Subject: Delivery robot for restaurants and hotels

Hello,

We supply service equipment to restaurants, hotels and canteens. We want to add a self-driving robot with four open shelves that brings food and drinks to guests and takes dishes back. We expect to sell 3,000 a year. Parts and assembly should stay near €2,000, or small restaurants won't lease it.

Each shelf carries 13 kg and has room for a 300 x 350 mm serving tray. Bottles 180 mm tall must stand on the lower three. The top shelf should be 0.85 to 1.1 m above the floor, where a standing guest can reach it. Staff must see over the robot, so keep it below 1.45 m. It has to turn round on the spot in a 700 mm aisle. Two people lift it into a van, so it may weigh 45 kg empty at most.

It drives at 1.2 m/s on hard indoor floors, over 6 mm sills and on ramps of 5 degrees, fully loaded. It runs 13 hours and recharges within five from our existing charger: 29.4 V, 7 A, with a four-pin 16 mm round plug, two pins to a pole. Our sites have infrared markers on the ceiling, and it must find its way by them. It must notice feet as well as table edges.

Staff choose the destination on a screen, and the robot speaks to guests. It needs an emergency stop that doesn't rely on software, halts it within 700 mm on the level and then holds it on a ramp. Staff must also be able to wheel it away when it is switched off.

Drinks will be spilled on it. They mustn't reach the electronics.

Regards,
Product manager, service equipment

The designer's answer:

**1. What 52 kg asks of the drive**

Four shelves at 13 kg make 52 kg. I calculate with 38 kg for the empty robot, though the specification aims at 35, so 90 kg in all.

- A 5 degree ramp pulls with 90 x 9.81 x sin 5° = 77 N. Starting at 0.2 m/s² adds 18 N, and rolling resistance at 1.5% adds 13 N: 108 N.
- On 165 mm wheels that is 108 x 0.0825 / 2 = 4.5 N·m each.

A hub motor rated at 5 N·m, with 12 N·m peak for sills, does this without a gearbox. Geared motors would add reducers, couplings and bearings for torque that isn't needed. 139 rpm gives 1.2 m/s.

**2. Turning inside the aisle**

The two driven wheels stand 400 mm apart on the middle line, with four castors round them. The farthest corner then swings at about 315 mm, a 630 mm circle. With the axle 175 mm behind the middle, the nose corners would swing at well over 400 mm and miss the 700 mm aisle.

**3. Keeping the driven wheels on the floor**

Six wheels on a rigid frame would lose their grip in the first dip. Only the front castors are therefore fixed to the frame. On each side a drive arm and a rear castor arm press on each other through one spring damper.

- The spring has 4.5 mm wire, 6 coils and 53 N/mm. It is fitted 3 mm short: 160 N.
- A rubber buffer of 36 N/mm ends each arm's upward travel at 6 degrees. The drive arm's is preloaded by 2.5 mm.
- At the drive arm's full travel, with the castor arm level, its buffer is squeezed 13.5 mm, 485 N, and the spring adds about 345 N: 830 N at the wheel.
- The wheel stands 75 mm outboard of its arm, so the arm is twisted by 62 N·m. A 25 x 3 mm tube welded between its cheeks ties them together.

I estimate 225 N on the driven pair empty and 470 N full, still to be tested. The full ramp climb then needs a friction of 108 / 470 = 0.23.

**4. A frame round the battery**

The charger's 29.4 V fits seven lithium-ion cells in series. At an estimated 45 W, 13 hours take 585 Wh; the pack holds 25.2 V x 25.6 Ah = 645 Wh.

The pack stands on its long edge, 89 mm wide. Laid flat at 150 mm, its box would come within about 4 mm of the arm brackets, whose pivot nuts stand 9 mm inward.

Two identical Z-shaped sides hold the pack and join the 6 mm base plate to the 4 mm deck. The cost aim decides the process: laser-cut and bent sheet needs no dies, and arm brackets, arms and box sides each serve left and right. A cast chassis would need a large tool for 3,000 a year.

**5. Shelves open at front and back**

A single rear mast would close one side and carry every tray as a cantilever. Four corner posts would stand in the way of hands. Two side uprights leave both ends open.

They lean back 15 degrees, so the feet stand near the nose and the head over the rear. The brackets sit at most 70 mm from the trays' middle. If all 13 kg stand on the lowest hung tray's rear lip, each bracket takes 128 N x 0.320 m / 2 = 20 N·m, or about 850 N on each of its two M5 screws.

- The trays are 3 mm aluminium with turned-up lips. Steel of that thickness would add about 10 kg and break the 45 kg limit.
- Each bracket stands 58 mm behind the one below. Five screw positions a side let one tray fit all three levels. This also serves the cost.
- The fourth shelf is a ribbed moulding on the base.

**6. Closing the loop**

The uprights are 6063 extrusions with a 5 mm inner wall for the bracket threads. Cables run behind the box section under a snap-on trim.

Below, each upright slides over a die-cast foot. With evenly loaded trays and 100 N leaning on the head, a foot takes 83 N·m just above its heel, about 29 MPa. Above, a bent aluminium bar joins the uprights and carries the head covers.

**7. Seeing ceiling, tables and ankles**

- The marker camera sits in the crown. Anywhere lower, trays or head would block its view.
- The lidar hangs under the deck and scans at 120 mm through an 11 mm gap above the bumper.
- Two depth cameras in the nose look 35 degrees up. One metre out, their axis is at 255 + 700 = 955 mm, so they look towards table edges in front of the trays.

**8. Stopping without software**

The stop button stands behind the crown, about 270 mm above the top tray's mat. It drops two relays at once, whatever the software does: one cuts the drive supply, the other lets the motors' spring brakes close. Relays held in for 2 s, while the driver ramps down, would be gentler, but if the software failed the full robot could roll about 3 m.

Two 4 N·m brakes hold 97 N against the ramp's 77 N. On the level, with 13 N of rolling resistance, they stop the full robot in 90 x 1.2² / (2 x (97 + 13)) = 0.59 m. That leaves 0.09 s for relays and brakes to act, so the brakes are specified to close within 0.05 s.

When a sensor calls for a stop, the driver ramps down at 1.2 m/s²: 600 mm, 4.5 N·m a wheel. A held button on the head lifts the brakes from the pack, for wheeling the robot.

The bumper has only 4 mm of travel, so it reports a touch at creeping speed. The lidar is the guard.

**9. Spills**

The top cover laps over nose and sensor pod on a foam strip squeezed from 2 to 1.4 mm. The depth cameras are sealed to the pod. Slots in the deck drain what still gets through.

**Making**

- Laser and bend: frame, arms, trays, small brackets.
- Extrusion: uprights, trims, tray brackets, shaft saddles.
- Die casting: feet, with milled soles.
- Injection moulding in ABS: covers and bottom shelf. 3,000 sets a year carry the tools.
- Die cutting: mats, pads, seals.
- Small metal pieces: posts turned, springs coiled, shaft clamps and arm tubes sawn, the arch bar bent.
- Bought: hub motors, castors, dampers, battery, driver, computer, sensors, screen.

**Assembly**

1. Screw the castor bridge to the base plate. Build both suspension modules on their brackets; dowels set them on the plate.
2. Add the box sides and posts. Tie the motor leads to the box sides, with a 97 mm loop for the arm's swing.
3. Fit the deck with feet, boards and sensors, then battery and strap.
4. Fit uprights and arch bar, and tape on the cables: display and camera leads left, switch wires right.
5. Fit head, bumper, covers, bottom shelf, trims and trays.

For service, the pack slides out behind the rear door once its end keeper is unscrewed. Mats lift out for washing.

**Check against the brief**

- 13 kg a shelf: designed for; tray sag to be tested.
- 300 x 350 mm tray: met; the smallest shelf is 390 x 428 mm with rounded corners.
- 180 mm bottles: met, 206 mm at the tightest place.
- Top shelf: met, 967 mm. Height: met, 1,283 mm.
- 700 mm aisle: met, 630 mm.
- 45 kg: not shown yet; 35 kg is specified and 38 kg assumed, so the pieces' masses have to be added up.
- 1.2 m/s and 5 degree ramp: met by calculation on the level and uphill; missed downhill, where 0.7 m/s is the limit with any load.
- 6 mm sills: to be tested; I estimate 7 mm at a friction of 0.45.
- 13 hours: to be tested; the margin is 10% with a new pack. Aged to 80%, it gives only 11.5 h, so it needs more cells or the robot a lower draw.
- Five-hour charge: to be tested; 25.6 / 7 = 3.7 h before the current tapers. Charger plug: met, by a 16 mm four-pin socket at the back.
- Stop within 700 mm without software: 0.59 m calculated, and up to 0.11 m while relays and brakes act; to be tested. Holding on the ramp: met, 97 against 77 N.
- Wheeling when off: met with a charged pack in place, missed without one.
- Markers, feet and table edges: sensors provided, to be tested. The lidar's scan passes over the toes of shoes, so the nose sensor in item 2 below must see them too.
- Screen and speech: met, 7 inch touchscreen and two loudspeakers.
- Spills: to be tested. The six shelf screws pass through top cover and pod unsealed, as do four screws through the top of the nose. All ten need sealing washers under their heads, and the shelf's legs need seals where they stand on cover and pod.
- €2,000: not costed; shared sheet parts and the single tray serve it, but quotes for parts and assembly must settle it before release.

Trade-offs as drawn, all still open:

- Full and going down a ramp, 5 N·m a wheel leaves only 0.5 m/s² for stopping, about 1.5 m from full speed. The controller therefore holds the speed to 0.7 m/s down ramps, which are marked on the map. If the stop button is pressed there, the full robot rolls 0.07 m and gains speed to 0.76 m/s in the 0.09 s that relays and brakes may take. The brakes, at (97 + 13 - 77) / 90 = 0.37 m/s², then need 0.79 m: about 0.86 m in all.
- Starting on a ramp with the load far back, the front castors may lift a few millimetres. The wider support in item 1 below must prevent that.
- If the stop button is pressed or all power fails, the brakes close at once, at 2.5 m/s² when empty; item 3 below deals with the risk of tipping.

To be done next. None of it is in the model that follows yet, and all of it holds up its release:

1. About 47 N backward on the head tips the empty robot (373 N x 155 / 1,240 mm, with its weight over the axle and the rear castors turned forward), and about 60 N sideways does too (373 N x 200 / 1,240 mm). It needs support farther out all round that withstands 75 N, a fifth of its weight as is usual for floor-standing equipment, and still clears sills, ramps and the aisle.
2. Nothing detects a downward step, so stairs must be fenced off on the map. A sensor in the nose must also watch the floor and stop the robot; it has to see an edge from beyond the 600 mm stopping distance.
3. The stop button's braking has to be tested: whether relays and brakes act within 0.09 s, and whether the robot tips when lightly loaded. The sum has no margin: without the assumed rolling resistance, 0.59 m becomes 0.67 m. The brakes therefore need more torque, and the wider support must keep the robot upright under it.
4. The brakes need a hand release that works without current.
5. Ask the buyer whether 0.7 m/s will do down ramps; harder braking could tip the full robot forward.

design.py (build123d, millimetres) builds the pieces and their assembly, and ends with product, the parts list, where each made piece names the folder of its shop programs. Its other words: bodies: what moves as one, the first standing still; joins: how the copies of a body hold; joints: a tree, each at 0 in the pose drawn; stops: copies that meet at the end of a range; loops: pins that close a linkage; followers: pushed along until they touch; rolls: how it runs on the floor; springs: their two ends; order: each copy with the way it comes from, and how far; show: about six seconds of the product at work; along: threaded on before the wire is fixed; bends: pressed aside as the other moves; carries: the load of its use; yearly: how many are made in a year; spec: the ratings, loads, sizes and flows of such a product; drives: what moves each axis; tools: tool points with their payload; harnesses: wires and cables with their ends, holds and runs, cut to length. Part 1 of 4:

FILE: design.py
"""Four-shelf delivery robot: two hub motors, four castors, and a leaning loop that carries three trays and the head."""

import math
from functools import cache

from build123d import *


SIDES = (1, -1)  # right and left, as seen from the front
UP = (Align.CENTER, Align.CENTER, Align.MIN)
DOWN = (Align.CENTER, Align.CENTER, Align.MAX)
CLEAR = {3: 3.4, 4: 4.5, 5: 5.5, 6: 6.6}  # clearance holes, ISO 273 medium
PITCH = {3: 0.5, 4: 0.7, 5: 0.8, 6: 1.0, 8: 1.25}
SUNK = 2.24  # head of an ISO 10642 screw, in diameters
SEAM = 0.4  # gap between covers
WALL = 3  # base shells
HEAD_WALL = 2.5  # head shells and sensor pod
SHELL_HOLE = 5.2  # M4 with room for the shells to grow
DATUM_HOLE = 4.2  # the one close hole that locates a shell


def sin(degrees):
    return math.sin(math.radians(degrees))


def cos(degrees):
    return math.cos(math.radians(degrees))


def tan(degrees):
    return math.tan(math.radians(degrees))


# The loop has its own frame: x across, v up along the uprights, n forward from their front face.
LEAN = 15
LOOP_Y = -235
LOOP = Plane((0, LOOP_Y, 0), (1, 0, 0), (0, -cos(LEAN), sin(LEAN)))
LOOP_IN, LOOP_DARK, LOOP_OUT = 213, 244, 246  # half widths: opening, charcoal face, white trim
WHITE_N, BACK_N, LOOP_N = -9, -65, -85  # where the white begins, where the back rounds off, the back
LOW_SEAM, HIGH_SEAM = 332, 1165

# Base. Rows: z, half width, then y, bow radius and corner radius of the nose and of the tail.
HULL = [
    (30, 224, -232, 600, 110, 255, 800, 106),
    (60, 235, -242, 600, 102, 261, 800, 120),
    (90, 244, -247, 600, 80, 265, 800, 132),
    (120, 249, -248, 600, 44, 266, 800, 138),
    (150, 250, -247, 585, 20, 266, 800, 140),
    (180, 249, -244, 545, 14, 265, 800, 140),
    (210, 248, -238, 520, 13, 263, 800, 140),
    (240, 247, -225, 560, 13, 260, 800, 140),
    (270, 246, -207, 680, 13, 257, 800, 140),
    (300, 246, -187, 950, 13, 254, 800, 140),
    (330, 246, -169, 1400, 13, 251, 800, 140),
]
SKIRT_Z, BUMPER_Z, NOSE_Z, SIDE_Z, COVER_Z, TOP_Z = 40, 114, 125, 208, 215, 251
BUMPER_RISE = (195, 28)  # its upper edge climbs from this x by so much
BUMPER_LOW, BUMPER_TRAVEL = 48, 4  # its lower edge; it stands proud of the nose by its travel
FLARE_R = 40  # from the upright's back into the base
DOOR_HALF = 110  # battery door
# The nose's shoulder, front to back. Rows: n, z in the middle, droop at the sides, half width, corner, slope.
SHOULDER = [
    (82, 176, 44, 232, 70, 45),
    (57, 205, 42, 228, 68, 42),
    (33, 231, 38, 223, 62, 34),
    (10, 246, 26, 217, 50, 18),
    (-13, 250, 9, 214, 32, 8),
    (-36, TOP_Z, 0, 213.4, 16, 0),
]
SCOOP = [(75, 207, 0, 123, 62, 0), (38, 213, 0, 122, 58, 5), (0, 219, 0, 118, 50, 10), (-38, 240, 0, 100, 30, 25)]
GRILLE = dict(x=148, v=250, n=-5.5, length=52, width=16, face=(0.09, 0.77, 0.63), t=0.8)  # speaker openings, as seen along n
POD = [(30, -229), (108, -193), (106, -95)]  # right half of the sensor pod's plan, at the foot of its bevel
POD_Z = (203, 244, 267)  # rim, foot of the bevel, top
CAMERA_TILT, CAMERA_ROLL = 35, 5
CAMERA_WINDOW = (66, 12)
CAMERA_BEZEL = dict(high=1.2, land=1.4, rim=1.6)
POD_LEDGE = dict(half=108.8, front=-112, back=-83.6)  # level with the nose, under the cover's seal
LIDAR_Y, LIDAR_HEAD = -218, 38  # hangs under the deck and scans through the gap over the bumper, at ankle height
SHELF = dict(half=198, front=-224, back=210, bow=600, corner=55, low=279, tail=262, top=291)
NOSE_POSTS = [(s * x, y) for s in SIDES for x, y in ((128, -104), (184, -120))]
NOSE_TAB = (214, -165, 143)  # screws its lower corners to the castor bridge
NOSE_RIBS = [(40, 28), (120, 16)]  # x, and n of the free edge
POD_POSTS, POD_SEAT = [(s * 62, -125) for s in SIDES], POD_Z[2] - 4
SHELF_POSTS = [(s * x, y) for s in SIDES for x, y in ((178, -62), (140, 108))]
SHELF_LEGS = [(*p, TOP_Z) for p in SHELF_POSTS] + [(*p, POD_Z[2]) for p in POD_POSTS]  # their screws also hold top cover and pod
SHELF_RIBS = (31, 62, 88, 114, 140, 178), (-125, -62, 23, 108, 160)  # x of those along, y of those across
SIDE_POSTS = [(206, 20), (200, 160)]
SKIRT_TABS = [(206, -94), (208, 122)]
SIDE_RIBS = (-125, -88, 92)  # y
CARRIER = dict(t=4, y=-211, half=172, low=78, tongue=52, screw=(160, -188))  # bears the bumper; y: its front face
BUMPER_GUIDES = [(130, 88, 18.5), (-130, 88, 18.5), (0, 62, 29)]  # x, z, depth of the cored hole
BUMPER_SWITCHES, PLUNGER = [(s * 24, 78) for s in SIDES], 6.5  # x, z; how far the plunger stands out
BUMPER_SPRING = dict(wire=0.8, outer=12, active_coils=4, free_length=22, fitted_length=14)  # 6 N each
BUMPER_SEAT = CARRIER["y"] + BUMPER_TRAVEL - BUMPER_SPRING["fitted_length"]
INSERT_HOLE = 4.7  # at its mouth, for a heat-set insert M4 with a knurl of 5

# Head. Rows: n, half width, v of the top, corner radius.
ARCH_BOW = 1000
FACE = [(0, 226, 1286, 58), (-1.5, 235, 1293, 65), (-4.5, 241.5, 1298, 70), (WHITE_N - 1, LOOP_DARK, 1300, 72)]
CROWN = [(-3, 246, 1295, 72), (-20, 246, 1314, 78), (-37, 246, 1323, 82), (-54, 246, 1323, 82), (-71, 246, 1314, 80)]
NAPE = [(BACK_N + 1, LOOP_OUT, 1318, 81), (-75, 243, 1309, 77), (-82, 236.5, 1297, 70), (LOOP_N, 227, 1285, 60)]
ARCH_V, CHIN_V = 1249, 1147  # top of the openings beside the head, bottom of the head
HEAD_HALF = (138, 101)  # at those two heights
GLASS = dict(top=1274, shoulder=1268, low=1158, wide=121, narrow=92, t=1.5, bezel=5, proud=1)
DISPLAY = dict(w=160, h=92, t=6, v=1212, active=(154, 86))
PUCK = dict(n=-37, z=1283, length=66, width=38)
PUCK_VENTS = [(0, 10, 22), (0, 13, 22), (20, 11.5, 8), (-20, 11.5, 8)]  # x, how far under the top, length
HOOP = dict(t=10, deep=20, n=-28, v=1267, r=62, grip=90)  # aluminium core of the arch
FACE_SCREWS = [(s * x, v) for s in SIDES for x, v in ((138, HOOP["v"]), (223, 1185))]
NAPE_SCREWS = [(s * 100, HOOP["v"]) for s in SIDES]
CHIN_SCREWS = [(s * 96, 1190) for s in SIDES]
CROWN_WEB = dict(x=62, t=1.8)  # two webs hang from the crown to the arch's core
STOP_BOSS = dict(v=1307, n=-84, tilt=30, r=16, ribs=26)  # the stop button stands behind the crown, above any load; tilt: back from v
RELEASE_V = 1205  # brake release button, in the back of the head
BUTTON_X, BUTTON_N = 155, -52  # power button, under the arch


# ---------------------------------------------------------------- shapes that the covers share


def block(x=(-600, 600), y=(-600, 1600), z=(-600, 1600)):
    return Solid.make_box(x[1] - x[0], y[1] - y[0], z[1] - z[0], Plane((x[0], y[0], z[0])))


def prism(points, plane, start, end):
    """A polygon of that plane, drawn out along its normal."""
    return Solid.extrude(Face(plane.offset(start) * Wire.make_polygon([(*p, 0) for p in points])), plane.z_dir * (end - start))


def cone(d, height, at, way, draft=1.0):
    """A boss or core pin, d across at its tip, that grows from there along way."""
    return Solid.make_cone(d / 2, d / 2 + height * tan(draft), height, Plane(at, z_dir=way))


def rounded(points, z=0):
    """A closed outline through (x, y) or (x, y, corner radius)."""
    corners = []
    for before, here, after in zip(points[-1:] + points[:-1], points, points[1:] + points[:1]):
        p = Vector(*here[:2], z)
        a, b = ((Vector(*q[:2], z) - p).normalized() for q in (before, after))
        r, half = (here[2] if len(here) > 2 else 0), a.get_angle(b) / 2
        corners.append([p + a * r / tan(half), p + (a + b).normalized() * (r / sin(half) - r), p + b * r / tan(half)] if r else [p])
    edges = []
    for here, after in zip(corners, corners[1:] + corners[:1]):
        if len(here) > 1:
            edges.append(Edge.make_three_point_arc(*here))
        if (after[0] - here[-1]).length > 1e-6:
            edges.append(Edge.make_line(here[-1], after[0]))
    return Wire(edges)


def both_sides(half):
    """The whole of an outline whose right half is given."""
    return half + [(-p[0], *p[1:]) for p in reversed(half)]


def plan(z, half, nose, nose_bow, nose_r, tail, tail_bow, tail_r, inset=0):
    """Straight sides, a bowed nose and tail, and round corners between them."""
    ends = []
    for way, y, bow, r in ((-1, nose, nose_bow, nose_r), (1, tail, tail_bow, tail_r)):
        turn = math.degrees(math.asin((half - r) / (bow - r)))
        centre_y = y - way * (bow - (bow - r) * cos(turn))
        corner = [(way * (half - r + (r - inset) * sin(a)), centre_y + way * (r - inset) * cos(a), z) for a in (90, 45 + turn / 2, turn)]
        ends.append(corner + [(0, y - way * inset, z)] + [(-p[0], *p[1:]) for p in reversed(corner)])
    edges = []
    for here, other in (ends, ends[::-1]):
        edges += [Edge.make_three_point_arc(*here[k : k + 3]) for k in (0, 2, 4)] + [Edge.make_line(here[-1], other[0])]
    return Wire(edges)


def arch(n, half, top, r, inset=0):
    """The outline of the arch at one depth; its legs run on below the seam."""
    return plan(n, half, HIGH_SEAM - 160, ARCH_BOW, 60, top, ARCH_BOW, r, inset)


def oval(length, width, z=0):
    return rounded([(a * length / 2, b * width / 2, width / 2) for a, b in ((1, -1), (1, 1), (-1, 1), (-1, -1))], z)


@cache
def hull(inset=0, narrower=0):
    """The outer body of the base, or the room that lies so far inside it."""
    return Solid.make_loft([plan(z, half - narrower, *rest, inset=inset) for z, half, *rest in HULL])


def trough(n, z, droop, half, corner, slope, grow):
    """A U across the loop at depth n, open upward, with a crowned floor; grow moves it into the material."""
    n, z, half, corner = n - grow * sin(slope + LEAN), z - grow * cos(slope), half + grow, corner + grow
    v, x = (z - n * sin(LEAN)) / cos(LEAN), half - corner
    drop = droop * (x / 200) ** 2
    knee, top = v - drop * (1 + 2 * corner / x), LOW_SEAM + 60
    edges = [Edge.make_bezier((-x, v - drop, n), (0, v + drop, n), (x, v - drop, n))]
    edges.append(Edge.make_bezier((x, v - drop, n), (half, knee, n), (half, knee + corner, n)))
    rim = [(half, knee + corner, n), (half, top, n), (-half, top, n), (-half, knee + corner, n)]
    edges += [Edge.make_line(a, b) for a, b in zip(rim, rim[1:])]
    edges.append(Edge.make_bezier(rim[-1], (-half, knee, n), (-x, v - drop, n)))
    return LOOP * Wire(edges)


@cache
def shoulder(grow=0):
    """What the opening of the loop takes out of the nose: the sloping shoulder and the level floor behind it."""
    last = (LOOP_N - 5, TOP_Z, 0, LOOP_IN - 0.4, 4, 0)
    return [Solid.make_loft([trough(*row, grow) for row in rows]) for rows in (SHOULDER, [SHOULDER[-1], last])]


def grille_plane(side):
    """The seat of a speaker mesh."""
    g = GRILLE
    a, b, c = g["face"]
    return Plane(LOOP.location * Plane((side * g["x"], g["v"], g["n"]), (c, 0, -side * a), (side * a, b, c)).location)


def bumper_line(z):
    """All that lies under the bumper's upper edge, if its middle is at z."""
    x, rise = BUMPER_RISE
    edge = rounded(both_sides([(300, -100), (300, z + rise * (300 - x) / (LOOP_OUT - x)), (x, z, 120)]))
    return Solid.extrude(Face(Plane.XZ.offset(-100) * edge), (0, -400, 0))


def pod_plan(z, inset, wall=0):
    (x0, y0), (x1, y1), (x2, y2) = POD
    yaw = math.degrees(math.atan2(y1 - y0, x1 - x0))
    half = [(x0 - inset * tan(yaw / 2), y0 + inset, 14), (x1 - inset, y1 + inset * tan(45 - yaw / 2), 8 - wall), (x2 - inset, y2 - inset, 6)]
    return rounded(both_sides(half), z)


def camera_plane(side):
    """The middle of a depth camera's window, on the pod's bevel; z is the way it looks."""
    (x0, y0), (x1, y1), _ = POD
    along = Vector(x1 - x0, y1 - y0).normalized()
    out = Vector(along.Y, -along.X)
    rise = (POD_Z[2] - POD_Z[1]) / 2
    at = Vector(x0, y0, POD_Z[1] + rise) + along * 39.5 - out * rise * tan(CAMERA_TILT)
    look = out * cos(CAMERA_TILT) + Vector(0, 0, sin(CAMERA_TILT))
    return Plane((side * at.X, at.Y, at.Z), (along.X, side * along.Y, 0), (side * look.X, look.Y, look.Z))


def camera_place(side):
    return camera_plane(side).location * Rot(0, 0, side * CAMERA_ROLL)


def flare(grow=0):
    """What lies behind the right upright and above the base's white side."""
    def outline(x, forward):
        z = SIDE_Z - grow + (203 - x) * tan(0.6)
        y = lambda height: LOOP_Y + height * tan(LEAN) - (LOOP_N + grow + forward) / cos(LEAN)
        return Plane.YZ.offset(x) * rounded([(y(z), z, FLARE_R + grow), (400, z), (400, 400), (y(400), 400)])

    r, start = 23 - grow, LOOP_OUT - 20
    corner = [outline(start + r * sin(a), r * (1 - cos(a))) for a in (2, 18, 34, 50, 66, 80)]
    return [Solid.make_loft([outline(90, -2), corner[0]]), Solid.make_loft(corner)]


def head_opening(rows, grow=0):
    """The opening under the arch and round the head. Rows: n, how much wider it is there."""
    def outline(n, g):
        slope = (HEAD_HALF[0] - HEAD_HALF[1]) / (ARCH_V - CHIN_V)
        shift = g * (math.hypot(1, slope) - slope)
        half = [(LOOP_IN + g, 900), (LOOP_IN + g, ARCH_V + g, 50 + g), (HEAD_HALF[0] - shift, ARCH_V + g, 13 + g), (HEAD_HALF[1] - shift, CHIN_V + g, 28 - g)]
        return rounded(both_sides(half), n)

    return Solid.make_loft([outline(n, g + grow) for n, g in rows], ruled=True)


def under_seam(way):
    """The arch's legs below the upper seam, with draft for a core that leaves along way in n."""
    n = 0 if way < 0 else LOOP_N
    below = prism([(HIGH_SEAM + SEAM / 2 + way * k * tan(0.6), n + k) for k in (-150, 150)] + [(800, n + 150), (800, n - 150)], Plane.YZ, -400, 400)
    return below.cut(block((-170, 170)))


def beside_crown(way, gap=0):
    """All that lies before (1) or behind (-1) the crown, whose edges have draft."""
    n = (WHITE_N if way > 0 else BACK_N) + way * gap
    return prism([(v, n + way * (v - HIGH_SEAM) * tan(0.55)) for v in (800, 1500)] + [(1500, way * 250), (800, way * 250)], Plane.YZ, -400, 400)


def tab(x, y, way, z, length=40):
    """A screw tab round (x, y) that runs outward, along way in degrees, into a shell's wall."""
    across = lambda at, half: Wire.make_polygon([(at, a * half, WALL / 2 + b * (WALL / 2 + (at - 4) * tan(0.55))) for a, b in ((-1, -1), (1, -1), (1, 1), (-1, 1))])
    return Pos(x, y, z) * Rot(0, 0, way) * Solid.make_loft([across(-7, 6.5), across(length, 12)], ruled=True)


def rib(at, way, along, length, height):
    """A rib whose free edge lies about at, and which grows from there along way into a shell's wall."""
    section = lambda k: Wire.make_rect(length + 2 * k * tan(1), 1.3 + 2 * k * tan(0.55), Plane(at, along, way).offset(k))
    return Solid.make_loft([section(0), section(height)], ruled=True)


# ---------------------------------------------------------------- mouldings
# Each has a function that gives its skin, which the cavity forms, and the hollows that the core takes out of it.


def moulding(skin, hollows, drilled=()):
    with BuildPart() as shell:
        add(skin)
        for hollow in hollows:
            add(hollow, mode=Mode.SUBTRACT)
        for at, way, d in drilled:
            with Locations(Plane(at, z_dir=way)):
                Cylinder(d / 2, 2 * WALL + 2, mode=Mode.SUBTRACT)
    return shell.part


@cache
def nose_form():
    """In the loop's frame, so that the mould opens along z."""
    g = GRILLE
    scoop = lambda grow: Solid.make_loft([trough(*row, grow) for row in SCOOP])
    skin, room = hull(0, LOOP_OUT - LOOP_DARK), hull(WALL, LOOP_OUT - LOOP_DARK)
    skin = (skin & LOOP * block(y=(90, LOW_SEAM + 6), z=(LOOP_N + 1, 100))).cut(*shoulder()).cut(scoop(0))
    room = (room & LOOP * block(z=(LOOP_N - 2, 100))).cut(*shoulder(WALL)).cut(scoop(WALL))
    room = room.cut(*[Plane((s * (NOSE_TAB[0] + 0.03), *NOSE_TAB[1:]), LOOP.z_dir, (s, 0, 0)) * tab(0, 0, 0, 0, 60) for s in SIDES])
    room = room.cut(*[LOOP * rib((s * x, 151, n), (0, 0, 1), (0, 1, 0), 52, 35) for s in SIDES for x, n in NOSE_RIBS])
    holes = []
    for side in SIDES:
        column = lambda less, way: LOOP.location * Pos(side * g["x"], g["v"]) * Solid.make_loft([oval(g["length"] - less + way * k / 20, g["width"] - less + way * k / 20, k) for k in (-40, 40)])
        skin = skin.cut(column(0, 1) & grille_plane(side) * block(z=(0, 100)))
        holes.append(column(6, -1))
    (x0, y0), (x1, y1), _ = POD
    mouth = Solid.extrude(Face(rounded(both_sides([(x0, y0 - 1.5, 14), (x1 + 1, y1 - 1, 9), (x1 + 3, -40)]), POD_Z[0] - 2)), (0, 0, 80))
    flanks = [LOOP * block(sorted((side * 232, side * 300)), z=(-150, WHITE_N + SEAM)) for side in SIDES]
    behind = LOOP * block(z=(-150, LOOP_N + WALL + SEAM))
    above = LOOP * prism([(LOW_SEAM - SEAM / 2 + n * tan(0.6), n) for n in (-150, 150)] + [(500, 150), (500, -150)], Plane.YZ, -400, 400)
    hollows = [room, bumper_line(NOSE_Z), above, behind, *flanks, mouth, Compound(holes)]
    return LOOP.location.inverse() * skin, [LOOP.location.inverse() * h for h in hollows]


def shell_holes(points):
    """(x, y, d): the first hole locates the shell."""
    return [(*p, SHELL_HOLE if k else DATUM_HOLE) for k, p in enumerate(points)]


NOSE_TAB_SCREWS = [((s * (NOSE_TAB[0] + WALL), *NOSE_TAB[1:]), (s, 0, 0)) for s in SIDES]
NOSE_HOLES = [(LOOP.to_local_coords(Vector(x, y, TOP_Z)), (0, -cos(LEAN), -sin(LEAN)), d) for x, y, d in shell_holes(NOSE_POSTS)]
NOSE_HOLES += [(LOOP.to_local_coords(Vector(at)), -Vector(way), SHELL_HOLE) for at, way in NOSE_TAB_SCREWS]


def make_nose():
    return moulding(*nose_form(), NOSE_HOLES)


@cache
def bumper_form():
    """As pushed home: the three bosses then bear on the carrier."""
    narrower, ahead = LOOP_OUT - LOOP_DARK, (0, -1, 0)
    cross = lambda at, size: rib(at, ahead, (1, 0, 0), size, 45).fuse(rib(at, ahead, (0, 0, 1), size, 45))
    skin = hull(0, narrower) & block(y=(-300, -170), z=(BUMPER_LOW - 4, 170))
    room = (hull(WALL, narrower) & block(y=(-300, -160), z=(0, 180))).fuse(LOOP * block(z=(-300, WHITE_N + SEAM)))
    room = room.cut(rib((0, -226, BUMPER_Z - 8), ahead, (1, 0, 0), 400, 30), *[cross((x, CARRIER["y"] + BUMPER_TRAVEL - PLUNGER, z), 9) for x, z in BUMPER_SWITCHES])
    holes = []
    for x, z, deep in BUMPER_GUIDES:
        room = room.cut(cone(9, 45, (x, CARRIER["y"], z), ahead, 0.6)).cut(cross((x, BUMPER_SEAT, z), 14))
        holes.append(cone(INSERT_HOLE - 2 * deep * tan(0.55), deep + 1, (x, CARRIER["y"] - deep, z), (0, 1, 0), 0.55))
    notch = prism([(-22, BUMPER_Z + 1), (-19, BUMPER_Z - 1.5), (19, BUMPER_Z - 1.5), (22, BUMPER_Z + 1)], Plane.XZ, 200, 300)
    above = block(y=(-299, 99), z=(60, 300)).cut(bumper_line(BUMPER_Z))
    return skin, [room, above, block(z=(-100, BUMPER_LOW)), notch, Compound(holes)]


def make_bumper():
    return moulding(*bumper_form())


@cache
def side_form():
    """The right side; the mould opens along x."""
    skin = (hull() & block((DOOR_HALF - 8, 300), z=(SKIRT_Z - 4, 326))).cut(*flare())
    room = (hull(WALL) & block((DOOR_HALF - 12, 300))).cut(*flare(WALL))
    room = room.cut(*[tab(x, y, 0, SKIRT_Z + 1) for x, y in SKIRT_TABS], *[rib((230, y, 106), (1, 0, 0), (0, 0, 1), 80, 25) for y in SIDE_RIBS])
    (x0, y0), (x1, y1) = SIDE_POSTS
    edge = [(LOOP_IN, -200), (LOOP_IN, y0 - 16), (x0 - 8, y0 - 9, 4), (x0 - 8, y0 + 9, 4), (228, y0 + 26), (228, y1 - 30), (x1 - 8, y1 - 9, 4), (x1 - 8, y1 + 32, 30), (150, 232, 60), (60, 246), (60, -200)]
    mouth = Solid.extrude(Face(rounded(edge, SIDE_Z - 8)), (0, 0, 150))
    below = prism([(0, -100), (300, -100), (300, SKIRT_Z - 1.4), (0, SKIRT_Z + 1.8)], Plane.XZ, -400, 400)
    above = LOOP * prism([(x, LOW_SEAM - SEAM / 2 + (x - LOOP_OUT) * tan(0.6)) for x in (0, 300)] + [(300, 500), (0, 500)], Plane.XY, -120, 100)
    return skin, [room, mouth, below, above, LOOP * prism([(0, WHITE_N - 2.5), (300, WHITE_N + 0.6), (300, 200), (0, 200)], Plane.XZ, -500, 100), block((0, DOOR_HALF + SEAM))]


SIDE_HOLES = [((x, y, SIDE_Z), (0, 0, -1), d) for x, y, d in shell_holes(SIDE_POSTS)] + [((x, y, SKIRT_Z + 1), (0, 0, 1), SHELL_HOLE) for x, y in SKIRT_TABS]


@cache
def make_side_shell_right():
    return moulding(*side_form(), SIDE_HOLES)


def mirrored(piece):
    with BuildPart() as other:
        add(piece)
        mirror(about=Plane.YZ, mode=Mode.REPLACE)
    return other.part


def make_side_shell_left():
    return mirrored(make_side_shell_right())


PANEL_Y, PANEL_Z, PANEL_X = 252, 166, 70  # the deck's ears behind the door, with main switch and charging socket
DOOR_SCREW_X, DOOR_SCREW_Z, DOOR_TAB = 96, 136, (0, 238)
FINGER_WELL = 44  # round the switch and the charging plug's 19 mm ring


@cache
def door_form():
    """The mould opens along y."""
    skin = hull() & block((-DOOR_HALF - 8, DOOR_HALF + 8), (215, 300), (SKIRT_Z - 4, SIDE_Z + 8))
    slot = Solid.extrude(Face(rounded(both_sides([(2.5, DOOR_TAB[1] - 9), (2.3, DOOR_TAB[1] + 2.3, 2)]), SKIRT_Z + 0.5)), (0, 0, WALL + 1))
    room, holes = hull(WALL).cut(tab(*DOOR_TAB, 90, SKIRT_Z + 1)), [slot]
    for side in SIDES:
        x = side * DOOR_SCREW_X
        skin = skin.cut(cone(9, 30, (x, PANEL_Y + WALL, DOOR_SCREW_Z), (0, 1, 0), 2), cone(FINGER_WELL, 20, (side * PANEL_X, PANEL_Y + WALL, PANEL_Z), (0, 1, 0), 10))
        room = room.cut(cone(13.5, 30, (x, PANEL_Y, DOOR_SCREW_Z), (0, 1, 0), 2), cone(FINGER_WELL + 5, 20, (side * PANEL_X, PANEL_Y, PANEL_Z), (0, 1, 0), 10))
        holes += [Solid.make_cylinder(SHELL_HOLE / 2, WALL + 2, Plane((x, PANEL_Y - 1, DOOR_SCREW_Z), z_dir=(0, 1, 0))), cone(24, 20, (side * PANEL_X, 270, PANEL_Z), (0, -1, 0))]
    vents = [Plane.XZ * Pos(0, z) * Solid.make_loft([oval(72 + k, 3 + k, -270 + 15 * k) for k in (0, 1)]) for z in range(126, 177, 10)]
    edges = block(y=(100, 320)).cut(block((-DOOR_HALF, DOOR_HALF), (225, 400), (SKIRT_Z, SIDE_Z + 0.5)))
    return skin, [room, edges, Compound(holes + vents)]


def make_battery_door():
    return moulding(*door_form())


COVER_FRONT, COVER_TOP, STRIP_FRONT = -82, 222, -38
LAP = dict(half=204, front=-95)  # the cover's front edge steps up over nose and pod, and presses a seal on them
SEAL = dict(y=-89, width=8, t=2, fitted=1.4)  # closed-cell foam
LAP_Z = TOP_Z + SEAL["fitted"]
PEDESTAL = [(LOOP_IN - 1.5, -120, 0), (LOOP_IN - 1.5, -56, 20), (174, -16, 60), (174, 216, 115)]  # the cover's hump under the shelf


@cache
def cover_form():
    dome = lambda rows: Solid.make_loft([plan(z, HULL[7][1], -250, 800, 100, *HULL[7][5:], inset=inset) for z, inset in rows])

    def hump(inset, top):
        outline = lambda z, k: rounded(both_sides([(x - k, y - k * way, r and r - k * turn) for (x, y, r), way, turn in zip(PEDESTAL, (0, 0.4, 0.4, 1), (0, 1, -1, 1))]), z)
        body = Solid.make_loft([outline(COVER_Z + 1, inset), outline(top, inset + 2)], ruled=True)
        return body.fillet(7 - inset, [e for e in body.edges().group_by(Axis.Z)[-1] if e.center().Y > -100])

    skin = dome([(COVER_Z - 1, 0.5), (218, 3), (220.5, 9), (COVER_TOP, 22)]).fuse(hump(0, TOP_Z))
    lap = lambda z, k: rounded(both_sides([(LAP["half"] + k, LAP["front"] - k), (LAP["half"] + k, COVER_FRONT + WALL + k)]), z)
    skin = skin.fuse(Solid.make_loft([lap(TOP_Z - 1, 0.2), lap(LAP_Z + 2.7, 0)]))
    room = dome([(COVER_Z - 3, 3), (215.8, 5), (217.9, 10), (COVER_TOP - 2.7, 22.3)]).fuse(hump(2.7, TOP_Z - WALL))
    ahead = prism(both_sides([(300, -400), (300, -71), (248, -71), (234, -59), (LOOP_IN - 1, -58), (LOOP_IN - 1, COVER_FRONT)]), Plane.XY, 100, 400)
    ahead = ahead.cut(block((-LAP["half"] - 1, LAP["half"] + 1), (LAP["front"] - 1, 0), (LAP_Z, 500)))
    holes = [cone(d, 6, (x, y, TOP_Z + 1), (0, 0, -1)) for x, y, d in shell_holes(SHELF_POSTS)]
    return skin, [room, block(z=(100, COVER_Z)), ahead, Compound(holes)]


def make_top_cover():
    return moulding(*cover_form())


def pod_windows():
    """Formed by two slides."""
    length, width = CAMERA_WINDOW
    mouth = lambda side, k: Pos(0, HEAD_WALL / 2 / abs(camera_plane(side).z_dir.Y) - k) * camera_place(side) * oval(length + k / 20, width + k / 20, -HEAD_WALL / 2)
    return [Solid.make_loft([mouth(side, k) for k in (-0.3, 110)]) for side in SIDES]


def camera_bezel():
    """The raised rim round a camera's window; its flanks lean so that they leave the mould upward."""
    (length, width), high, land, lean = CAMERA_WINDOW, CAMERA_BEZEL["high"], CAMERA_BEZEL["land"], 0.8
    outline = lambda z, grow, uphill: Pos(0, uphill) * oval(length + 2 * grow, width + 2 * grow, z)
    top, deep = land + lean * high + CAMERA_BEZEL["rim"], high + 1
    bezel = Solid.make_loft([outline(high, top, lean * high), outline(high - deep, top + lean * deep, lean * (high - deep))])
    return bezel.cut(Solid.make_loft([outline(z, land + lean * z, lean * z) for z in (-0.2, 2)]))


@cache
def pod_form():
    low, knee, top = POD_Z
    bevel = (top - knee) * tan(CAMERA_TILT)
    skin = Solid.make_loft([pod_plan(low - 1, -1), pod_plan(knee, 0), pod_plan(top, bevel)], ruled=True)
    t = HEAD_WALL
    room = Solid.make_loft([pod_plan(low - 2, t - 1, t), pod_plan(knee - t * tan(CAMERA_TILT / 2), t, t), pod_plan(top - t, bevel + t * tan(45 - CAMERA_TILT / 2), t)], ruled=True)
    p = POD_LEDGE
    ledge = lambda z, k: rounded(both_sides([(p["half"] - k, p["front"] + k, 4 - k), (p["half"] - k, p["back"] - k, 4 - k)]), z)
    skin = skin.fuse(Solid.make_loft([ledge(low - 1, -0.7), ledge(TOP_Z, 0)]), *[camera_place(s) * camera_bezel() for s in SIDES])
    room = room.fuse(Solid.make_loft([ledge(low - 2, t - 0.7), ledge(TOP_Z - t, t)]))
    holes = []
    for x, y in POD_POSTS:
        room = room.cut(cone(12, 3, (x, y, POD_SEAT), (0, 0, 1), 2))
        holes.append(cone(SHELL_HOLE, 6, (x, y, top + 1), (0, 0, -1)))
    cable_way = prism(both_sides([(96, low - 3), (92, 238)]), Plane.XZ, 76, 90)
    return skin, [room, block(z=(100, low)), cable_way, Compound(holes)]


POD_HOLES = [((s * 15, POD[0][1] - 0.6, 222), (0, 1, 0), 3) for s in SIDES]  # microphone ports


def make_sensor_pod():
    skin, hollows = pod_form()
    return moulding(skin, hollows + pod_windows(), POD_HOLES)


def shelf_plan(z, inset):
    s = SHELF
    return plan(z, s["half"], s["front"], s["bow"], s["corner"], s["back"], s["bow"], s["corner"], inset)


@cache
def shelf_form():
    low, top = SHELF["low"], SHELF["top"]
    skin = Solid.make_loft([shelf_plan(TOP_Z - 5, -0.8), shelf_plan(top - 2, 0.2), shelf_plan(top, 2)], ruled=True)
    room = Solid.make_loft([shelf_plan(TOP_Z - 6, WALL - 0.8), shelf_plan(top - WALL, WALL + 0.2)])
    web = lambda at: [(at - 0.6, SHELF["tail"] - 1), (at + 0.6, SHELF["tail"] - 1), (at + 0.9, top), (at - 0.9, top)]
    along, across = SHELF_RIBS
    room = room.cut(*[prism(web(s * x), Plane.XZ, -300, 300) for s in SIDES for x in along], prism(web(0), Plane.XZ, -300, -across[0]))
    room = room.cut(*[prism(web(y), Plane.YZ, -300, 300) for y in across])
    legs = [cone(15, 45, at, (0, 0, 1), 2) for at in SHELF_LEGS]
    skin = skin.cut(*[cone(10, 45, (x, y, z + WALL), (0, 0, 1), 2) for x, y, z in SHELF_LEGS])
    holes = [cone(SHELL_HOLE, 6, (x, y, z + WALL + 1), (0, 0, -1)) for x, y, z in SHELF_LEGS]
    below = prism([(-300, 200), (-300, low), (-100, low), (140, SHELF["tail"]), (300, SHELF["tail"]), (300, 200)], Plane.YZ, -300, 300)
    return skin, [room.fuse(below).cut(*legs), Compound(holes)]


def make_bottom_shelf():
    return moulding(*shelf_form())


def glass_outline(n, grow=0):
    g = GLASS
    half = [(g["narrow"] + 0.8 * grow, g["low"] - grow, 18 + grow), (g["wide"] + 1.2 * grow, g["shoulder"] + grow, 9 + grow)]
    return rounded(half + [(0, 2 * g["top"] - g["shoulder"] - 2 + grow, ARCH_BOW)] + both_sides(half)[2:], n)


HOOP_FRONT, HOOP_BACK = HOOP["n"] + HOOP["deep"] / 2, HOOP["n"] - HOOP["deep"] / 2
NAPE_WELLS = [(*p, HOOP_BACK) for p in NAPE_SCREWS] + [(*p, HOOP_FRONT) for p in CHIN_SCREWS]
PILOT = 3.0  # for a 3.9 mm thread-forming screw


@cache
def face_form():
    t, g, d = HEAD_WALL, GLASS, DISPLAY
    bevel = [(2, 7), (-2, 2.6), (-6, 1), (BACK_N - 12, -0.2)]
    stem = Solid.make_loft([arch(n, *FACE[-1][1:], inset=6) for n in (BACK_N - 6, -8)])
    skin = Solid.make_loft([arch(*row) for row in FACE]).fuse(stem).cut(head_opening(bevel))
    skin = skin.fuse(Solid.make_loft([glass_outline(-0.1, g["bezel"]), glass_outline(g["proud"], g["bezel"] - 2)]))
    skin = skin.cut(Solid.make_loft([glass_outline(-g["t"], 0.4), glass_outline(g["proud"] + 1, 0.7)]))
    inner = [(-t, 0.5), (-3.9, 0.9), (-6.3, 1.8), (WHITE_N - 1.5, 2.5)]
    room = Solid.make_loft([arch(n, *row[1:], inset=inset) for row, (n, inset) in zip(FACE, inner)]).fuse(block((-390, 390), (810, 1490), (-200, 0)).cut(beside_crown(1, SEAM)))
    room = room.cut(head_opening([(1, 7), (-3, 2.6), (-7, 1), (BACK_N, 0)], t))
    room = room.cut(Solid.make_loft([glass_outline(-g["t"] - t, 1), glass_outline(0, 3)]))
    holes = [Solid.make_loft([rounded([(a * (d["w"] / 2 + k), d["v"] + b * (d["h"] / 2 + k), 1) for a, b in ((1, -1), (1, 1), (-1, 1), (-1, -1))], n) for n, k in ((0, 0.5), (-6, 0.7))])]
    for x, v, n in [(*p, HOOP_FRONT) for p in FACE_SCREWS] + [(*p, HOOP_FRONT) for p in CHIN_SCREWS]:
        room = room.cut(cone(7.8, -n, (x, v, n), (0, 0, 1)))
        holes.append(cone(PILOT - 0.1, 15, (x, v, -4.5), (0, 0, -1), 0.6))
    return skin, [room, under_seam(-1), Compound(holes)]


BUTTON = Plane((BUTTON_X, ARCH_V + 0.22, BUTTON_N), (1, 0, 0), (0, -cos(0.97), sin(0.97)))
FACE_HOLES = [(BUTTON.origin, -BUTTON.z_dir, 12.2)]


def make_head_front():
    return moulding(*face_form(), FACE_HOLES)


STOP_SEAT = Plane((0, STOP_BOSS["v"], STOP_BOSS["n"]), (1, 0, 0), (0, cos(STOP_BOSS["tilt"]), -sin(STOP_BOSS["tilt"])))
NAPE_HOLES = [(STOP_SEAT.origin, -STOP_SEAT.z_dir, 16.2)]


def stop_boss(rows):
    """Round below the stop button; its flanks spread toward the crown, so that it leaves the mould along n. Rows: depth under the seat, radius."""
    def outline(depth, r):
        spread, reach = 10, 22
        arc = [(r * sin(a), r * cos(a), -depth) for a in (spread - 90, 0, 90 - spread)]
        ends = [(s * (r / cos(spread) + reach * tan(spread)), -reach, -depth) for s in SIDES]
        return Wire([Edge.make_three_point_arc(*arc), *(Edge.make_line(a, b) for a, b in zip([arc[-1], *ends], [*ends, arc[0]]))])

    return STOP_SEAT * Solid.make_loft([outline(*row) for row in rows], ruled=True)


@cache
def nape_form():
    t, r, ribs = HEAD_WALL, STOP_BOSS["r"], STOP_BOSS["ribs"]
    bevel = [(LOOP_N - 2, 5), (LOOP_N + 3, 0.3), (BACK_N + 3, -0.05)]
    skin = Solid.make_loft([arch(*row) for row in NAPE]).cut(head_opening(bevel))
    skin = skin.fuse(stop_boss([(0, r - 1), (1, r), (30, r + 2)]) & block(z=(-200, BACK_N)))
    inner = [(BACK_N + 1.5, 2.6), (-73.8, 2.2), (-79.9, 1.4), (LOOP_N + t, 0.6)]
    room = Solid.make_loft([arch(n, *row[1:], inset=inset) for row, (n, inset) in zip(NAPE, inner)])
    room = room.cut(head_opening([(n + 1, g) for n, g in bevel], t)).fuse(stop_boss([(t, r - t), (30, r + 2 - t)]))
    web = lambda at: [(at - 0.8, LOOP_N), (at + 0.8, LOOP_N), (at + 0.6, BACK_N - 3), (at - 0.6, BACK_N - 3)]  # four ribs bear a blow on the stop button
    room = room.cut(*[prism(web(RELEASE_V + s * ribs), Plane.YZ, -150, 150) for s in SIDES]).cut(*[prism(web(s * ribs), Plane.XZ, -1400, -1100) for s in SIDES])
    holes = [cone(12.2, 6, (0, RELEASE_V, LOOP_N - 1), (0, 0, 1))]
    wells = [cone(12.5, n - LOOP_N - 1, (x, v, n), (0, 0, -1)) for x, v, n in NAPE_WELLS]
    for (x, v, n), well in zip(NAPE_WELLS, wells):
        skin = skin.fuse(well).cut(cone(8.6, 80, (x, v, n - WALL), (0, 0, -1)))
        room = room.cut(well)
        holes.append(cone(CLEAR[4], 6, (x, v, n - WALL - 1), (0, 0, 1)))
    ahead = block((-390, 390), (810, 1490), (LOOP_N, 100)).cut(beside_crown(-1, SEAM)).cut(*wells)
    return skin, [room.fuse(ahead), under_seam(1), Compound(holes)]


def make_head_back():
    return moulding(*nape_form(), NAPE_HOLES)


PUCK_TOP = Plane((0, (PUCK["z"] - PUCK["n"] * sin(LEAN)) / cos(LEAN), PUCK["n"]), (1, 0, 0), (0, cos(LEAN), sin(LEAN)))  # level
PUCK_WINDOW = (52, 26, 1)


def puck_column(length, width, draft, below=0):
    """An oval column up the loop's v, that ends level with the puck's top or so far below it."""
    across = Plane(PUCK_TOP.origin, (1, 0, 0), (0, 1, 0))
    column = across * Solid.make_loft([oval(length - 2 * k * tan(draft), width - 2 * k * tan(draft), k) for k in (-40, 15)])
    return column.cut(PUCK_TOP * block(z=(-below, 100)))


@cache
def crown_form():
    """The mould opens along v, the piece's y."""
    t, p = HEAD_WALL, PUCK

    def outline(n, half, top, r, inset):
        bow = arch(n, half - 0.6, top, r, inset).edges().filter_by(GeomType.CIRCLE).sort_by(Axis.Y)[-3:]
        knee = min(v.Y for v in bow.vertices())
        x = half - 0.6 - inset
        legs = [(x, knee, n), (x + 1, knee - 85, n), (-x - 1, knee - 85, n), (-x, knee, n)]
        return Wire([*bow.sort_by(Axis.X), *(Edge.make_line(a, b) for a, b in zip(legs, legs[1:]))])

    skin = Solid.make_loft([outline(*row, 0) for row in CROWN]).fuse(puck_column(p["length"], p["width"], 6))
    skin = skin.fillet(3, skin.faces().filter_by(PUCK_TOP).sort_by(Axis.Y)[-1].edges())
    skin = skin.cut(puck_column(PUCK_WINDOW[0] + 1, PUCK_WINDOW[1] + 0.6, -2, -2).cut(PUCK_TOP * block(z=(-100, -PUCK_WINDOW[2]))))
    skin = skin & block(y=(HIGH_SEAM - 8, 1400), z=(BACK_N - 3, WHITE_N + 3))
    room = Solid.make_loft([outline(n, half, top - extra, r, t) for (n, half, top, r), extra in zip(CROWN, (1.6, 0.6, 0, 0, 0.6))])
    room = room.fuse(puck_column(p["length"] - 2 * t, p["width"] - 2 * t, 6, t + 0.5))
    holes = [puck_column(PUCK_WINDOW[0] - 7, PUCK_WINDOW[1] - 7, 2, -2)]
    for side in SIDES:
        web = lambda k: Wire.make_polygon([(side * CROWN_WEB["x"] + a * (8 + k / 12), HOOP["v"] + k, HOOP_BACK - CROWN_WEB["t"] / 2 + b * (CROWN_WEB["t"] / 2 + (k - 3) * tan(0.55))) for a, b in ((1, -1), (1, 1), (-1, 1), (-1, -1))])
        room = room.cut(Solid.make_loft([web(-8), web(60)]))
    return skin, [room, beside_crown(1), beside_crown(-1), block(y=(1000, HIGH_SEAM + SEAM / 2)), *holes]


def puck_vents():
    """Formed by one slide."""
    v, n = PUCK_TOP.origin.Y, PUCK["n"] + PUCK["width"] / 2
    blades = [Pos(x, v - down) * Solid.make_loft([oval(length + k / 25, 1.6 + k / 25, n + k) for k in (-7, 6)]) for x, down, length in PUCK_VENTS]
    return block((-30, 30), (v - 17, v - 6), (n + 5, n + 90)).fuse(*blades)


CROWN_HOLES = [((s * CROWN_WEB["x"], HOOP["v"], HOOP_BACK - CROWN_WEB["t"]), (0, 0, 1), CLEAR[4]) for s in SIDES]


def make_crown():
    skin, hollows = crown_form()
    return moulding(skin, [*hollows, puck_vents()], CROWN_HOLES)


# ---------------------------------------------------------------- sheet pieces
# A sheet piece is a flat outline, its holes and its bends; folded() bends it as the brake does.

K_FACTOR = 0.38


def allowance(t, angle=90):
    """The flat length of a bend whose inner radius is one thickness."""
    return math.radians(abs(angle)) * t * (1 + K_FACTOR)


def bend(start, way, angle):
    """A bend that begins start from the origin along way (degrees in the flat); a positive angle folds up."""
    return dict(start=start, way=way, angle=angle)


def flat_of(sheet):
    with BuildSketch() as flat:
        add(Face(rounded(sheet["outline"])))
        for window in sheet.get("windows", ()):
            add(Face(window), mode=Mode.SUBTRACT)
        holes = [h for kind in ("holes", "drilled", "tapped", "reamed", "dowels") for h in sheet.get(kind, ())] + [(x, y, CLEAR[m]) for x, y, m in sheet.get("sunk", ())]
        for d in {h[2] for h in holes}:
            with Locations(*[h[:2] for h in holes if h[2] == d]):
                Circle(d / 2, mode=Mode.SUBTRACT)
    return flat.sketch.face()


def fold(b, t):
    """How a bend moves its leg: back by the allowance, then round this axis."""
    frame = Rot(0, 0, b["way"]) * Pos(b["start"], 0)
    return Vector(-allowance(t, b["angle"]), 0).rotate(Axis.Z, b["way"]), Axis((0, 0, 2 * t if b["angle"] > 0 else -t), (0, -math.copysign(1, b["angle"]), 0)).located(frame)


def folded(sheet):
    t = sheet["t"]
    blank = Solid.extrude(flat_of(sheet), (0, 0, t))
    for b in sorted(sheet.get("bends", ()), key=lambda b: -b["start"]):
        frame, (shift, axis) = Rot(0, 0, b["way"]) * Pos(b["start"], 0), fold(b, t)
        root, leg = blank & frame * block((-900, 0)), blank & frame * block((allowance(t, b["angle"]), 900))
        ends = [f for f in root.faces().filter_by(GeomType.PLANE) if abs(Plane(frame).to_local_coords(f.center()).X) < 1e-5]
        blank = root.solid().fuse(*[Solid.revolve(f, abs(b["angle"]), axis) for f in ends], *[s.translate(shift).rotate(axis, abs(b["angle"])) for s in leg.solids()])
    with BuildPart() as piece:
        add(blank)
        for x, y, m in sheet.get("sunk", ()):
            with Locations((x, y, t)):
                CounterSinkHole(CLEAR[m] / 2, SUNK * m / 2, t, 90)
    return piece.part


# ---------------------------------------------------------------- uprights and trays

UPRIGHT = dict(inner=5, wall=2.5, chamber=20, box_n=-51)  # section
CHAMBER_X = LOOP_IN + UPRIGHT["inner"]
UPRIGHT_V = (LOW_SEAM + SEAM / 2, HIGH_SEAM - SEAM / 2)
TRIM_LENGTH = HIGH_SEAM - LOW_SEAM - 1  # with room to grow when warm
FOOT_SCREWS = [(LOW_SEAM + v, HOOP["n"]) for v in (13, 33, 53, 73)]
HOOP_SCREWS = [(HIGH_SEAM - v, HOOP["n"]) for v in (22, 72)]
TRAY_Z = (531, 747, 963)  # undersides
TRAY = dict(half=209, length=500, t=3, lip=13, side_lip=364, end_lip=290, corner=55)
MAT_T = 1.5
BRACKET = dict(length=140, reach=35, drop=40, t=5, mitre=50, screws=24, low=24, inboard=22)
TRAY_STEP = round((TRAY_Z[1] - TRAY_Z[0]) * tan(LEAN))  # so far each bracket stands behind the one below
BRACKET_Y = [round(LOOP_Y + (TRAY_Z[0] - BRACKET["low"]) * tan(LEAN) - HOOP["n"] / cos(LEAN)) + k * TRAY_STEP for k in range(3)]
BRACKET_SCREWS = [(y + k * BRACKET["screws"] / 2, z - BRACKET["low"]) for y, z in zip(BRACKET_Y, TRAY_Z) for k in SIDES]
TRAY_SCREW_X = LOOP_IN - BRACKET["inboard"]


SNAP = dict(x=LOOP_IN + HEAD_WALL + 0.25, t=1.8, barb=0.8, n=BACK_N - 2)  # the upright's tongue and the trim's arm; n: where they catch
TRIM_SLOT, TRIM_TONGUE = 2, 1.1


def upright_section():
    """Outline and chamber in (x, n). The trim is pushed on from behind: into the slot behind the face, and over the barbed tongue at the back."""
    u, out, face = UPRIGHT, CHAMBER_X + UPRIGHT["chamber"], WHITE_N + SEAM
    side, fin, x, n = out + u["wall"], LOOP_IN + u["wall"], SNAP["x"] + SNAP["t"], SNAP["n"]
    outline = [(LOOP_IN, 0, 6), (231, 0, 20), (LOOP_DARK, -3.5, 5), (LOOP_DARK, face, 0.4), (side + TRIM_SLOT, face, 0.6), (side + TRIM_SLOT, face + 3, 0.5), (side, face + 3, 0.5)]
    outline += [(side, u["box_n"], 2), (fin, u["box_n"], 2), (fin, BACK_N + 5, 2), (x, BACK_N + 3, 2)]
    outline += [(x, n), (x + SNAP["barb"], n), (x - 0.4, n - 4, 0.4), (SNAP["x"], n - 4, 0.8), (SNAP["x"], BACK_N), (LOOP_IN, BACK_N, 0.5)]
    chamber = [(CHAMBER_X, -u["wall"], 3), (230, -u["wall"], 10), (out, -4.6, 3), (out, u["box_n"] + u["wall"], 1), (CHAMBER_X, u["box_n"] + u["wall"], 1)]
    return outline, chamber


def trim_section():
    t, fin = HEAD_WALL, LOOP_IN + HEAD_WALL
    tongue = CHAMBER_X + UPRIGHT["chamber"] + UPRIGHT["wall"] + (TRIM_SLOT - TRIM_TONGUE) / 2
    front = [(LOOP_OUT - t, WHITE_N - 2.2, 0.8), (tongue, WHITE_N - 2.2, 0.8), (tongue, WHITE_N + 2.6, 0.5), (tongue + TRIM_TONGUE, WHITE_N + 2.6, 0.5), (tongue + TRIM_TONGUE, WHITE_N), (LOOP_OUT, WHITE_N, 1)]
    back = [(LOOP_OUT, LOOP_N, 20), (LOOP_IN, LOOP_N, 4), (LOOP_IN, BACK_N - 0.1, 0.5), (fin, BACK_N - 0.1, 0.8), (fin, LOOP_N + t, 1)]
    tip, n = SNAP["x"] + SNAP["t"] + 0.1, SNAP["n"] + 0.2
    inner, outer = tip + SNAP["barb"], tip + SNAP["barb"] + SNAP["t"]
    arm = [(inner, LOOP_N + t, 1), (inner, n), (tip, n), (inner + 0.4, n + 3.5, 0.4), (outer, n + 3.5, 0.6), (outer, LOOP_N + t, 1)]
    return front + back + arm + [(LOOP_OUT - t, LOOP_N + t, 20 - t)]


def upright_holes():
    """(v, n, thread, sunk) in the inner wall."""
    brackets = [LOOP.to_local_coords(Vector(0, y, z)) for y, z in BRACKET_SCREWS]
    return [(v, n, 6, True) for v, n in FOOT_SCREWS + HOOP_SCREWS] + [(p.Y, p.Z, 5, False) for p in brackets]


@cache
def make_upright_right():
    outline, chamber = upright_section()
    with BuildPart() as upright:
        with BuildSketch(Plane.XZ.offset(-UPRIGHT_V[1])):
            add(Face(rounded(outline)))
            add(Face(rounded(chamber)), mode=Mode.SUBTRACT)
        extrude(amount=UPRIGHT_V[1] - UPRIGHT_V[0], dir=(0, -1, 0))
        for v, n, m, sunk in upright_holes():
            with Locations(Plane((LOOP_IN, v, n), z_dir=(-1, 0, 0))):
                if sunk:
                    CounterSinkHole(CLEAR[m] / 2, SUNK * m / 2, UPRIGHT["inner"] + 2, 90)
                else:
                    Hole(m / 2, UPRIGHT["inner"] + 2)
    return upright.part


def make_upright_left():
    return mirrored(make_upright_right())


def make_trim():
    with BuildPart() as trim:
        with BuildSketch(Plane.XZ):
            add(Face(rounded(trim_section())))
        extrude(amount=TRIM_LENGTH / 2, both=True)
    return trim.part


def tray_sheet():
    p, t = TRAY, TRAY["t"]
    x, y = p["half"] - 2 * t, p["length"] / 2 - 2 * t
    lip = allowance(t) + p["lip"] - 2 * t
    side, end = p["side_lip"] / 2, p["end_lip"] / 2
    quarter = [(x + lip, side, 2), (x - 1.5, side, 1), (x - 1.5, y - 1.5, p["corner"]), (end, y - 1.5, 1), (end, y + lip, 2)]
    holes = [(s * TRAY_SCREW_X, BRACKET_Y[0] + k * TRAY_STEP, 4) for s in SIDES for k in range(-1, 4)]  # for all three levels
    bends = [bend(x, 0, 90), bend(x, 180, 90), bend(y, 90, 90), bend(y, 270, 90)]
    return dict(t=t, outline=both_sides([(a, -b, r) for a, b, r in reversed(quarter)] + quarter), sunk=holes, bends=bends)


def make_tray():
    return folded(tray_sheet())


def tray_mat_outline():
    x, y = TRAY["half"] - 2 * TRAY["t"] - 2, TRAY["length"] / 2 - 2 * TRAY["t"] - 2
    return rounded(both_sides([(x, -y, TRAY["corner"]), (x, y, TRAY["corner"])]))


def shelf_mat_outline():
    return shelf_plan(0, 3)


def pad(outline, t):
    with BuildPart() as piece:
        with BuildSketch():
            add(Face(outline))
        extrude(amount=t, dir=(0, 0, 1))
    return piece.part


def make_tray_mat():
    return pad(tray_mat_outline(), MAT_T)


def make_shelf_mat():
    return pad(shelf_mat_outline(), MAT_T)


def cover_seal_outline():
    return rounded(both_sides([(LAP["half"], k * SEAL["width"] / 2, 2) for k in (-1, 1)]))


def make_cover_seal():
    return pad(cover_seal_outline(), SEAL["t"])


def tray_bracket_section():
    """In (x, z): the tray lies on z = 0, the upright's face is x = 0."""
    b = BRACKET
    return [(0, 0, 0.5), (-b["reach"], 0, 0.5), (-b["reach"], -b["t"], 1), (-b["t"], -b["t"], 6), (-b["t"], -b["drop"], 1), (0, -b["drop"], 0.5)]


def make_tray_bracket():
    b = BRACKET
    with BuildPart() as bracket:
        with BuildSketch(Plane.XZ):
            add(Face(rounded(tray_bracket_section())))
        extrude(amount=b["length"] / 2, both=True)
        for way in SIDES:
            split(bisect_by=Plane((0, way * b["length"] / 2, 0), z_dir=(0, -way * cos(b["mitre"]), sin(b["mitre"]))))
        with Locations(*[(-b["inboard"], k * TRAY_STEP) for k in SIDES]):
            Hole(2, b["t"] + 1)
        with Locations(*[Plane((-b["t"], k * b["screws"] / 2, -b["low"]), z_dir=(-1, 0, 0)) for k in SIDES]):  # the cones keep the tray level
            CounterSinkHole(CLEAR[5] / 2, SUNK * 5 / 2, b["t"] + 1, 90)
    return bracket.part

def make_face_glass():
    with BuildPart() as glass:
        add(pad(glass_outline(0), GLASS["t"]))
        with Locations((0, DISPLAY["v"])):
            Box(*DISPLAY["active"], 2 * WALL, mode=Mode.SUBTRACT)
        with Locations((0, DISPLAY["v"] + DISPLAY["h"] / 2 + 6, GLASS["t"])):  # window of the light sensor
            Cylinder(3.5, 1, mode=Mode.SUBTRACT)
            Cylinder(2, 0.5, align=DOWN)
    return glass.part


def make_light_strip():
    with BuildPart() as strip:
        with BuildSketch(Plane.XY.offset(COVER_Z)):
            add(Face(plan(0, *HULL[7][1:], inset=0.5)))
            add(Face(plan(0, *HULL[7][1:], inset=6.5)), mode=Mode.SUBTRACT)
            split(bisect_by=Plane((0, STRIP_FRONT, 0), z_dir=(0, 1, 0)))
        extrude(amount=6.5, dir=(0, 0, -1))
    return strip.part


BOTTLE = dict(d=48, body=100, height=140, neck=26, cap=30, cap_h=15, ribs=(16, 28, 40, 52))
BOTTLES = {
    2: [(-163, -185), (-170, -115), (-166, -45), (-163, 45), (-39, -180), (-45, -110), (-48, -30), (72, -185), (74, -100), (62, -10), (52, 185), (167, -184), (170, -120), (160, -20), (148, 80)],
    1: [(-162, -182), (-168, -100), (-170, -15), (-170, 108), (-57, -181), (-63, -95), (-41, -15), (-50, 100), (37, -176), (40, -105), (46, -25), (66, 102), (152, -93), (168, -25), (158, 102)],
}


def make_bottle():
    b = BOTTLE
    r, neck = b["d"] / 2, b["neck"] / 2
    ribs = [p for z in b["ribs"] for p in ((r, z - 2.5), (r - 1, z), (r, z + 2.5))]
    with BuildPart() as bottle:
        with BuildSketch(Plane.XZ):
            add(Face(rounded([(0, 0), (r, 0, 6), *ribs, (r, b["body"] + 8, 40), (neck, b["height"] - 5, 4), (neck, b["height"]), (0, b["height"])])))
        revolve(axis=Axis.Z)
    return bottle.part


def make_bottle_cap():
    with BuildPart() as cap:
        Cylinder(BOTTLE["cap"] / 2, BOTTLE["cap_h"], align=UP)
        fillet(cap.edges().sort_by(Axis.Z)[-1], 2)
    return cap.part


# ---------------------------------------------------------------- suspension: all of it
# Places are (y, z); each side's pieces lie about the plane x = 0, which stands at MODULE_X.

MODULE_X, TRACK, WHEEL_D, WHEEL_W = 125, 400, 165, 45
AXLE_Z, SHAFT_D, SHAFT_FLAT, SHAFT_END = WHEEL_D / 2, 16, 7, 110
CASTOR = dict(d=75, w=22, height=100, trail=20, plate=60, holes=40, t=2)
FRONT_CASTOR, REAR_CASTOR = (110, -165), (MODULE_X, 175)  # as far out as they swivel inside the skirt
DECK_T, DECK_Z = 4, 193  # its upper face
UNDER_DECK = DECK_Z - DECK_T
# Drive arm and castor arm press on each other through one spring unit, and each bears on the deck through a rubber spring, its travel stop.
# The drive arm's is preloaded, so that the drive wheels bear over half the robot: 225 N empty and 470 N with 52 kg.
# The castor arm's takes up within a degree, and holds the body against rearing.
DRIVE_PIVOT, CASTOR_PIVOT = (105, 70), (102, 121)
DAMPER = dict(length=100, sag=2.5, slope=67, eye=10, eye_w=8, d=18, collar=15.5, collar_t=6, seat=82, piston=52, stroke=15)  # it rides sag short of its full length
FRONT_EYE = (36, 78)
REAR_EYE = tuple(p + (DAMPER["length"] - DAMPER["sag"]) * part(DAMPER["slope"]) for p, part in zip(FRONT_EYE, (cos, sin)))
SPRING_SEATS = DAMPER["collar"] + DAMPER["collar_t"], DAMPER["seat"] - DAMPER["sag"]
SPRING = dict(wire=4.5, outer=28, active_coils=6, free_length=61, fitted_length=SPRING_SEATS[1] - SPRING_SEATS[0])  # 53 N/mm, 160 N as fitted
BUMP = 6  # degrees that an arm rises into its travel stop


def droop(pivot, eye, other_pivot, other_eye, other_angle):
    """How far an arm drops before the damper is at its full length again, with the other arm at that angle."""
    arm = Vector(eye) - Vector(pivot)
    far = Vector(other_pivot) + (Vector(other_eye) - Vector(other_pivot)).rotate(Axis.Z, other_angle) - Vector(pivot)
    return math.degrees(math.acos((arm.length**2 + far.length**2 - DAMPER["length"] ** 2) / (2 * arm.length * far.length))) - arm.get_angle(far)


DRIVE_SWING = (-BUMP, droop(DRIVE_PIVOT, FRONT_EYE, CASTOR_PIVOT, REAR_EYE, BUMP))
CASTOR_SWING = (-droop(CASTOR_PIVOT, REAR_EYE, DRIVE_PIVOT, FRONT_EYE, -BUMP), BUMP)
PIVOT_PIN = dict(d=10, length=80, m=8, thread=13, neck=(6.25, 2.8), head=(16, 7), key=5)  # shoulder screws, ISO 7379
DAMPER_PIN = dict(d=8, length=70, m=6, thread=11, neck=(4.6, 2.6), head=(13, 5.5), key=4)
BUSH = dict(bore=10, d=12, length=5, flange=18, t=1)
FORK_T, FORK_HALF = 4, PIVOT_PIN["length"] / 2  # the nut seats on the shoulder, and can't pinch the arms
ARM_T, ARM_HALF = 3, FORK_HALF - FORK_T - BUSH["t"] - 0.3
SPACER = dict(d=12, bore=8.1, spigot=DAMPER["eye"] + 0.08, spigot_length=3.8, length=ARM_HALF - ARM_T - DAMPER["eye_w"] / 2 - 0.3)
CLINCH_HOLE = 8.7  # self-clinching nut M6
DOWEL = dict(d=4, length=10, x=22, slip=4.1)  # ISO 2338; two set the bracket square on the base plate, two the saddle in the arm
SADDLE = dict(w=45, length=56, under=13.5, rise=6)
CLAMP_T = 10
CLAMP_Y = 14.5
CLAMP_HOLES = [(a * 11, b * CLAMP_Y) for a in SIDES for b in SIDES]
SADDLE_HOLES = [(a * DOWEL["x"], CLAMP_Y) for a in SIDES]  # these screws hold the web down on the saddle, beside the cheeks
ARM_TUBE = dict(d=25, wall=3, length=2 * (ARM_HALF - ARM_T - 0.1), at=(70, 77), drain=10)  # between the cheeks, it takes the twist of the overhung wheel
SKIRT_TOP, PLATE_T = SKIRT_Z + 1 + WALL, 6
PLATE_Z = SKIRT_TOP + PLATE_T
SADDLE_Z = AXLE_Z + SHAFT_D / 2 + SADDLE["under"]
DRIVE_WEB_Z = SADDLE_Z + ARM_T  # the drive arm is open downward
FORK_Y = 71
FORK_HOLES = [(a * 20, FORK_Y + b * 16) for a in SIDES for b in SIDES]
CASTOR_HOLES = [(a * CASTOR["holes"] / 2, b * CASTOR["holes"] / 2) for a in SIDES for b in SIDES]
BUFFER, STOP_POST = dict(d=20, h=30, stud=15), 54.5  # the travel stops hang from the deck on posts: 2.5 mm into the drive arm, 1.5 mm over the castor arm
BUFFER_Z = UNDER_DECK - STOP_POST
STOPS_Y = 0, 213
STOPS = [(s * MODULE_X, y) for s in SIDES for y in STOPS_Y]
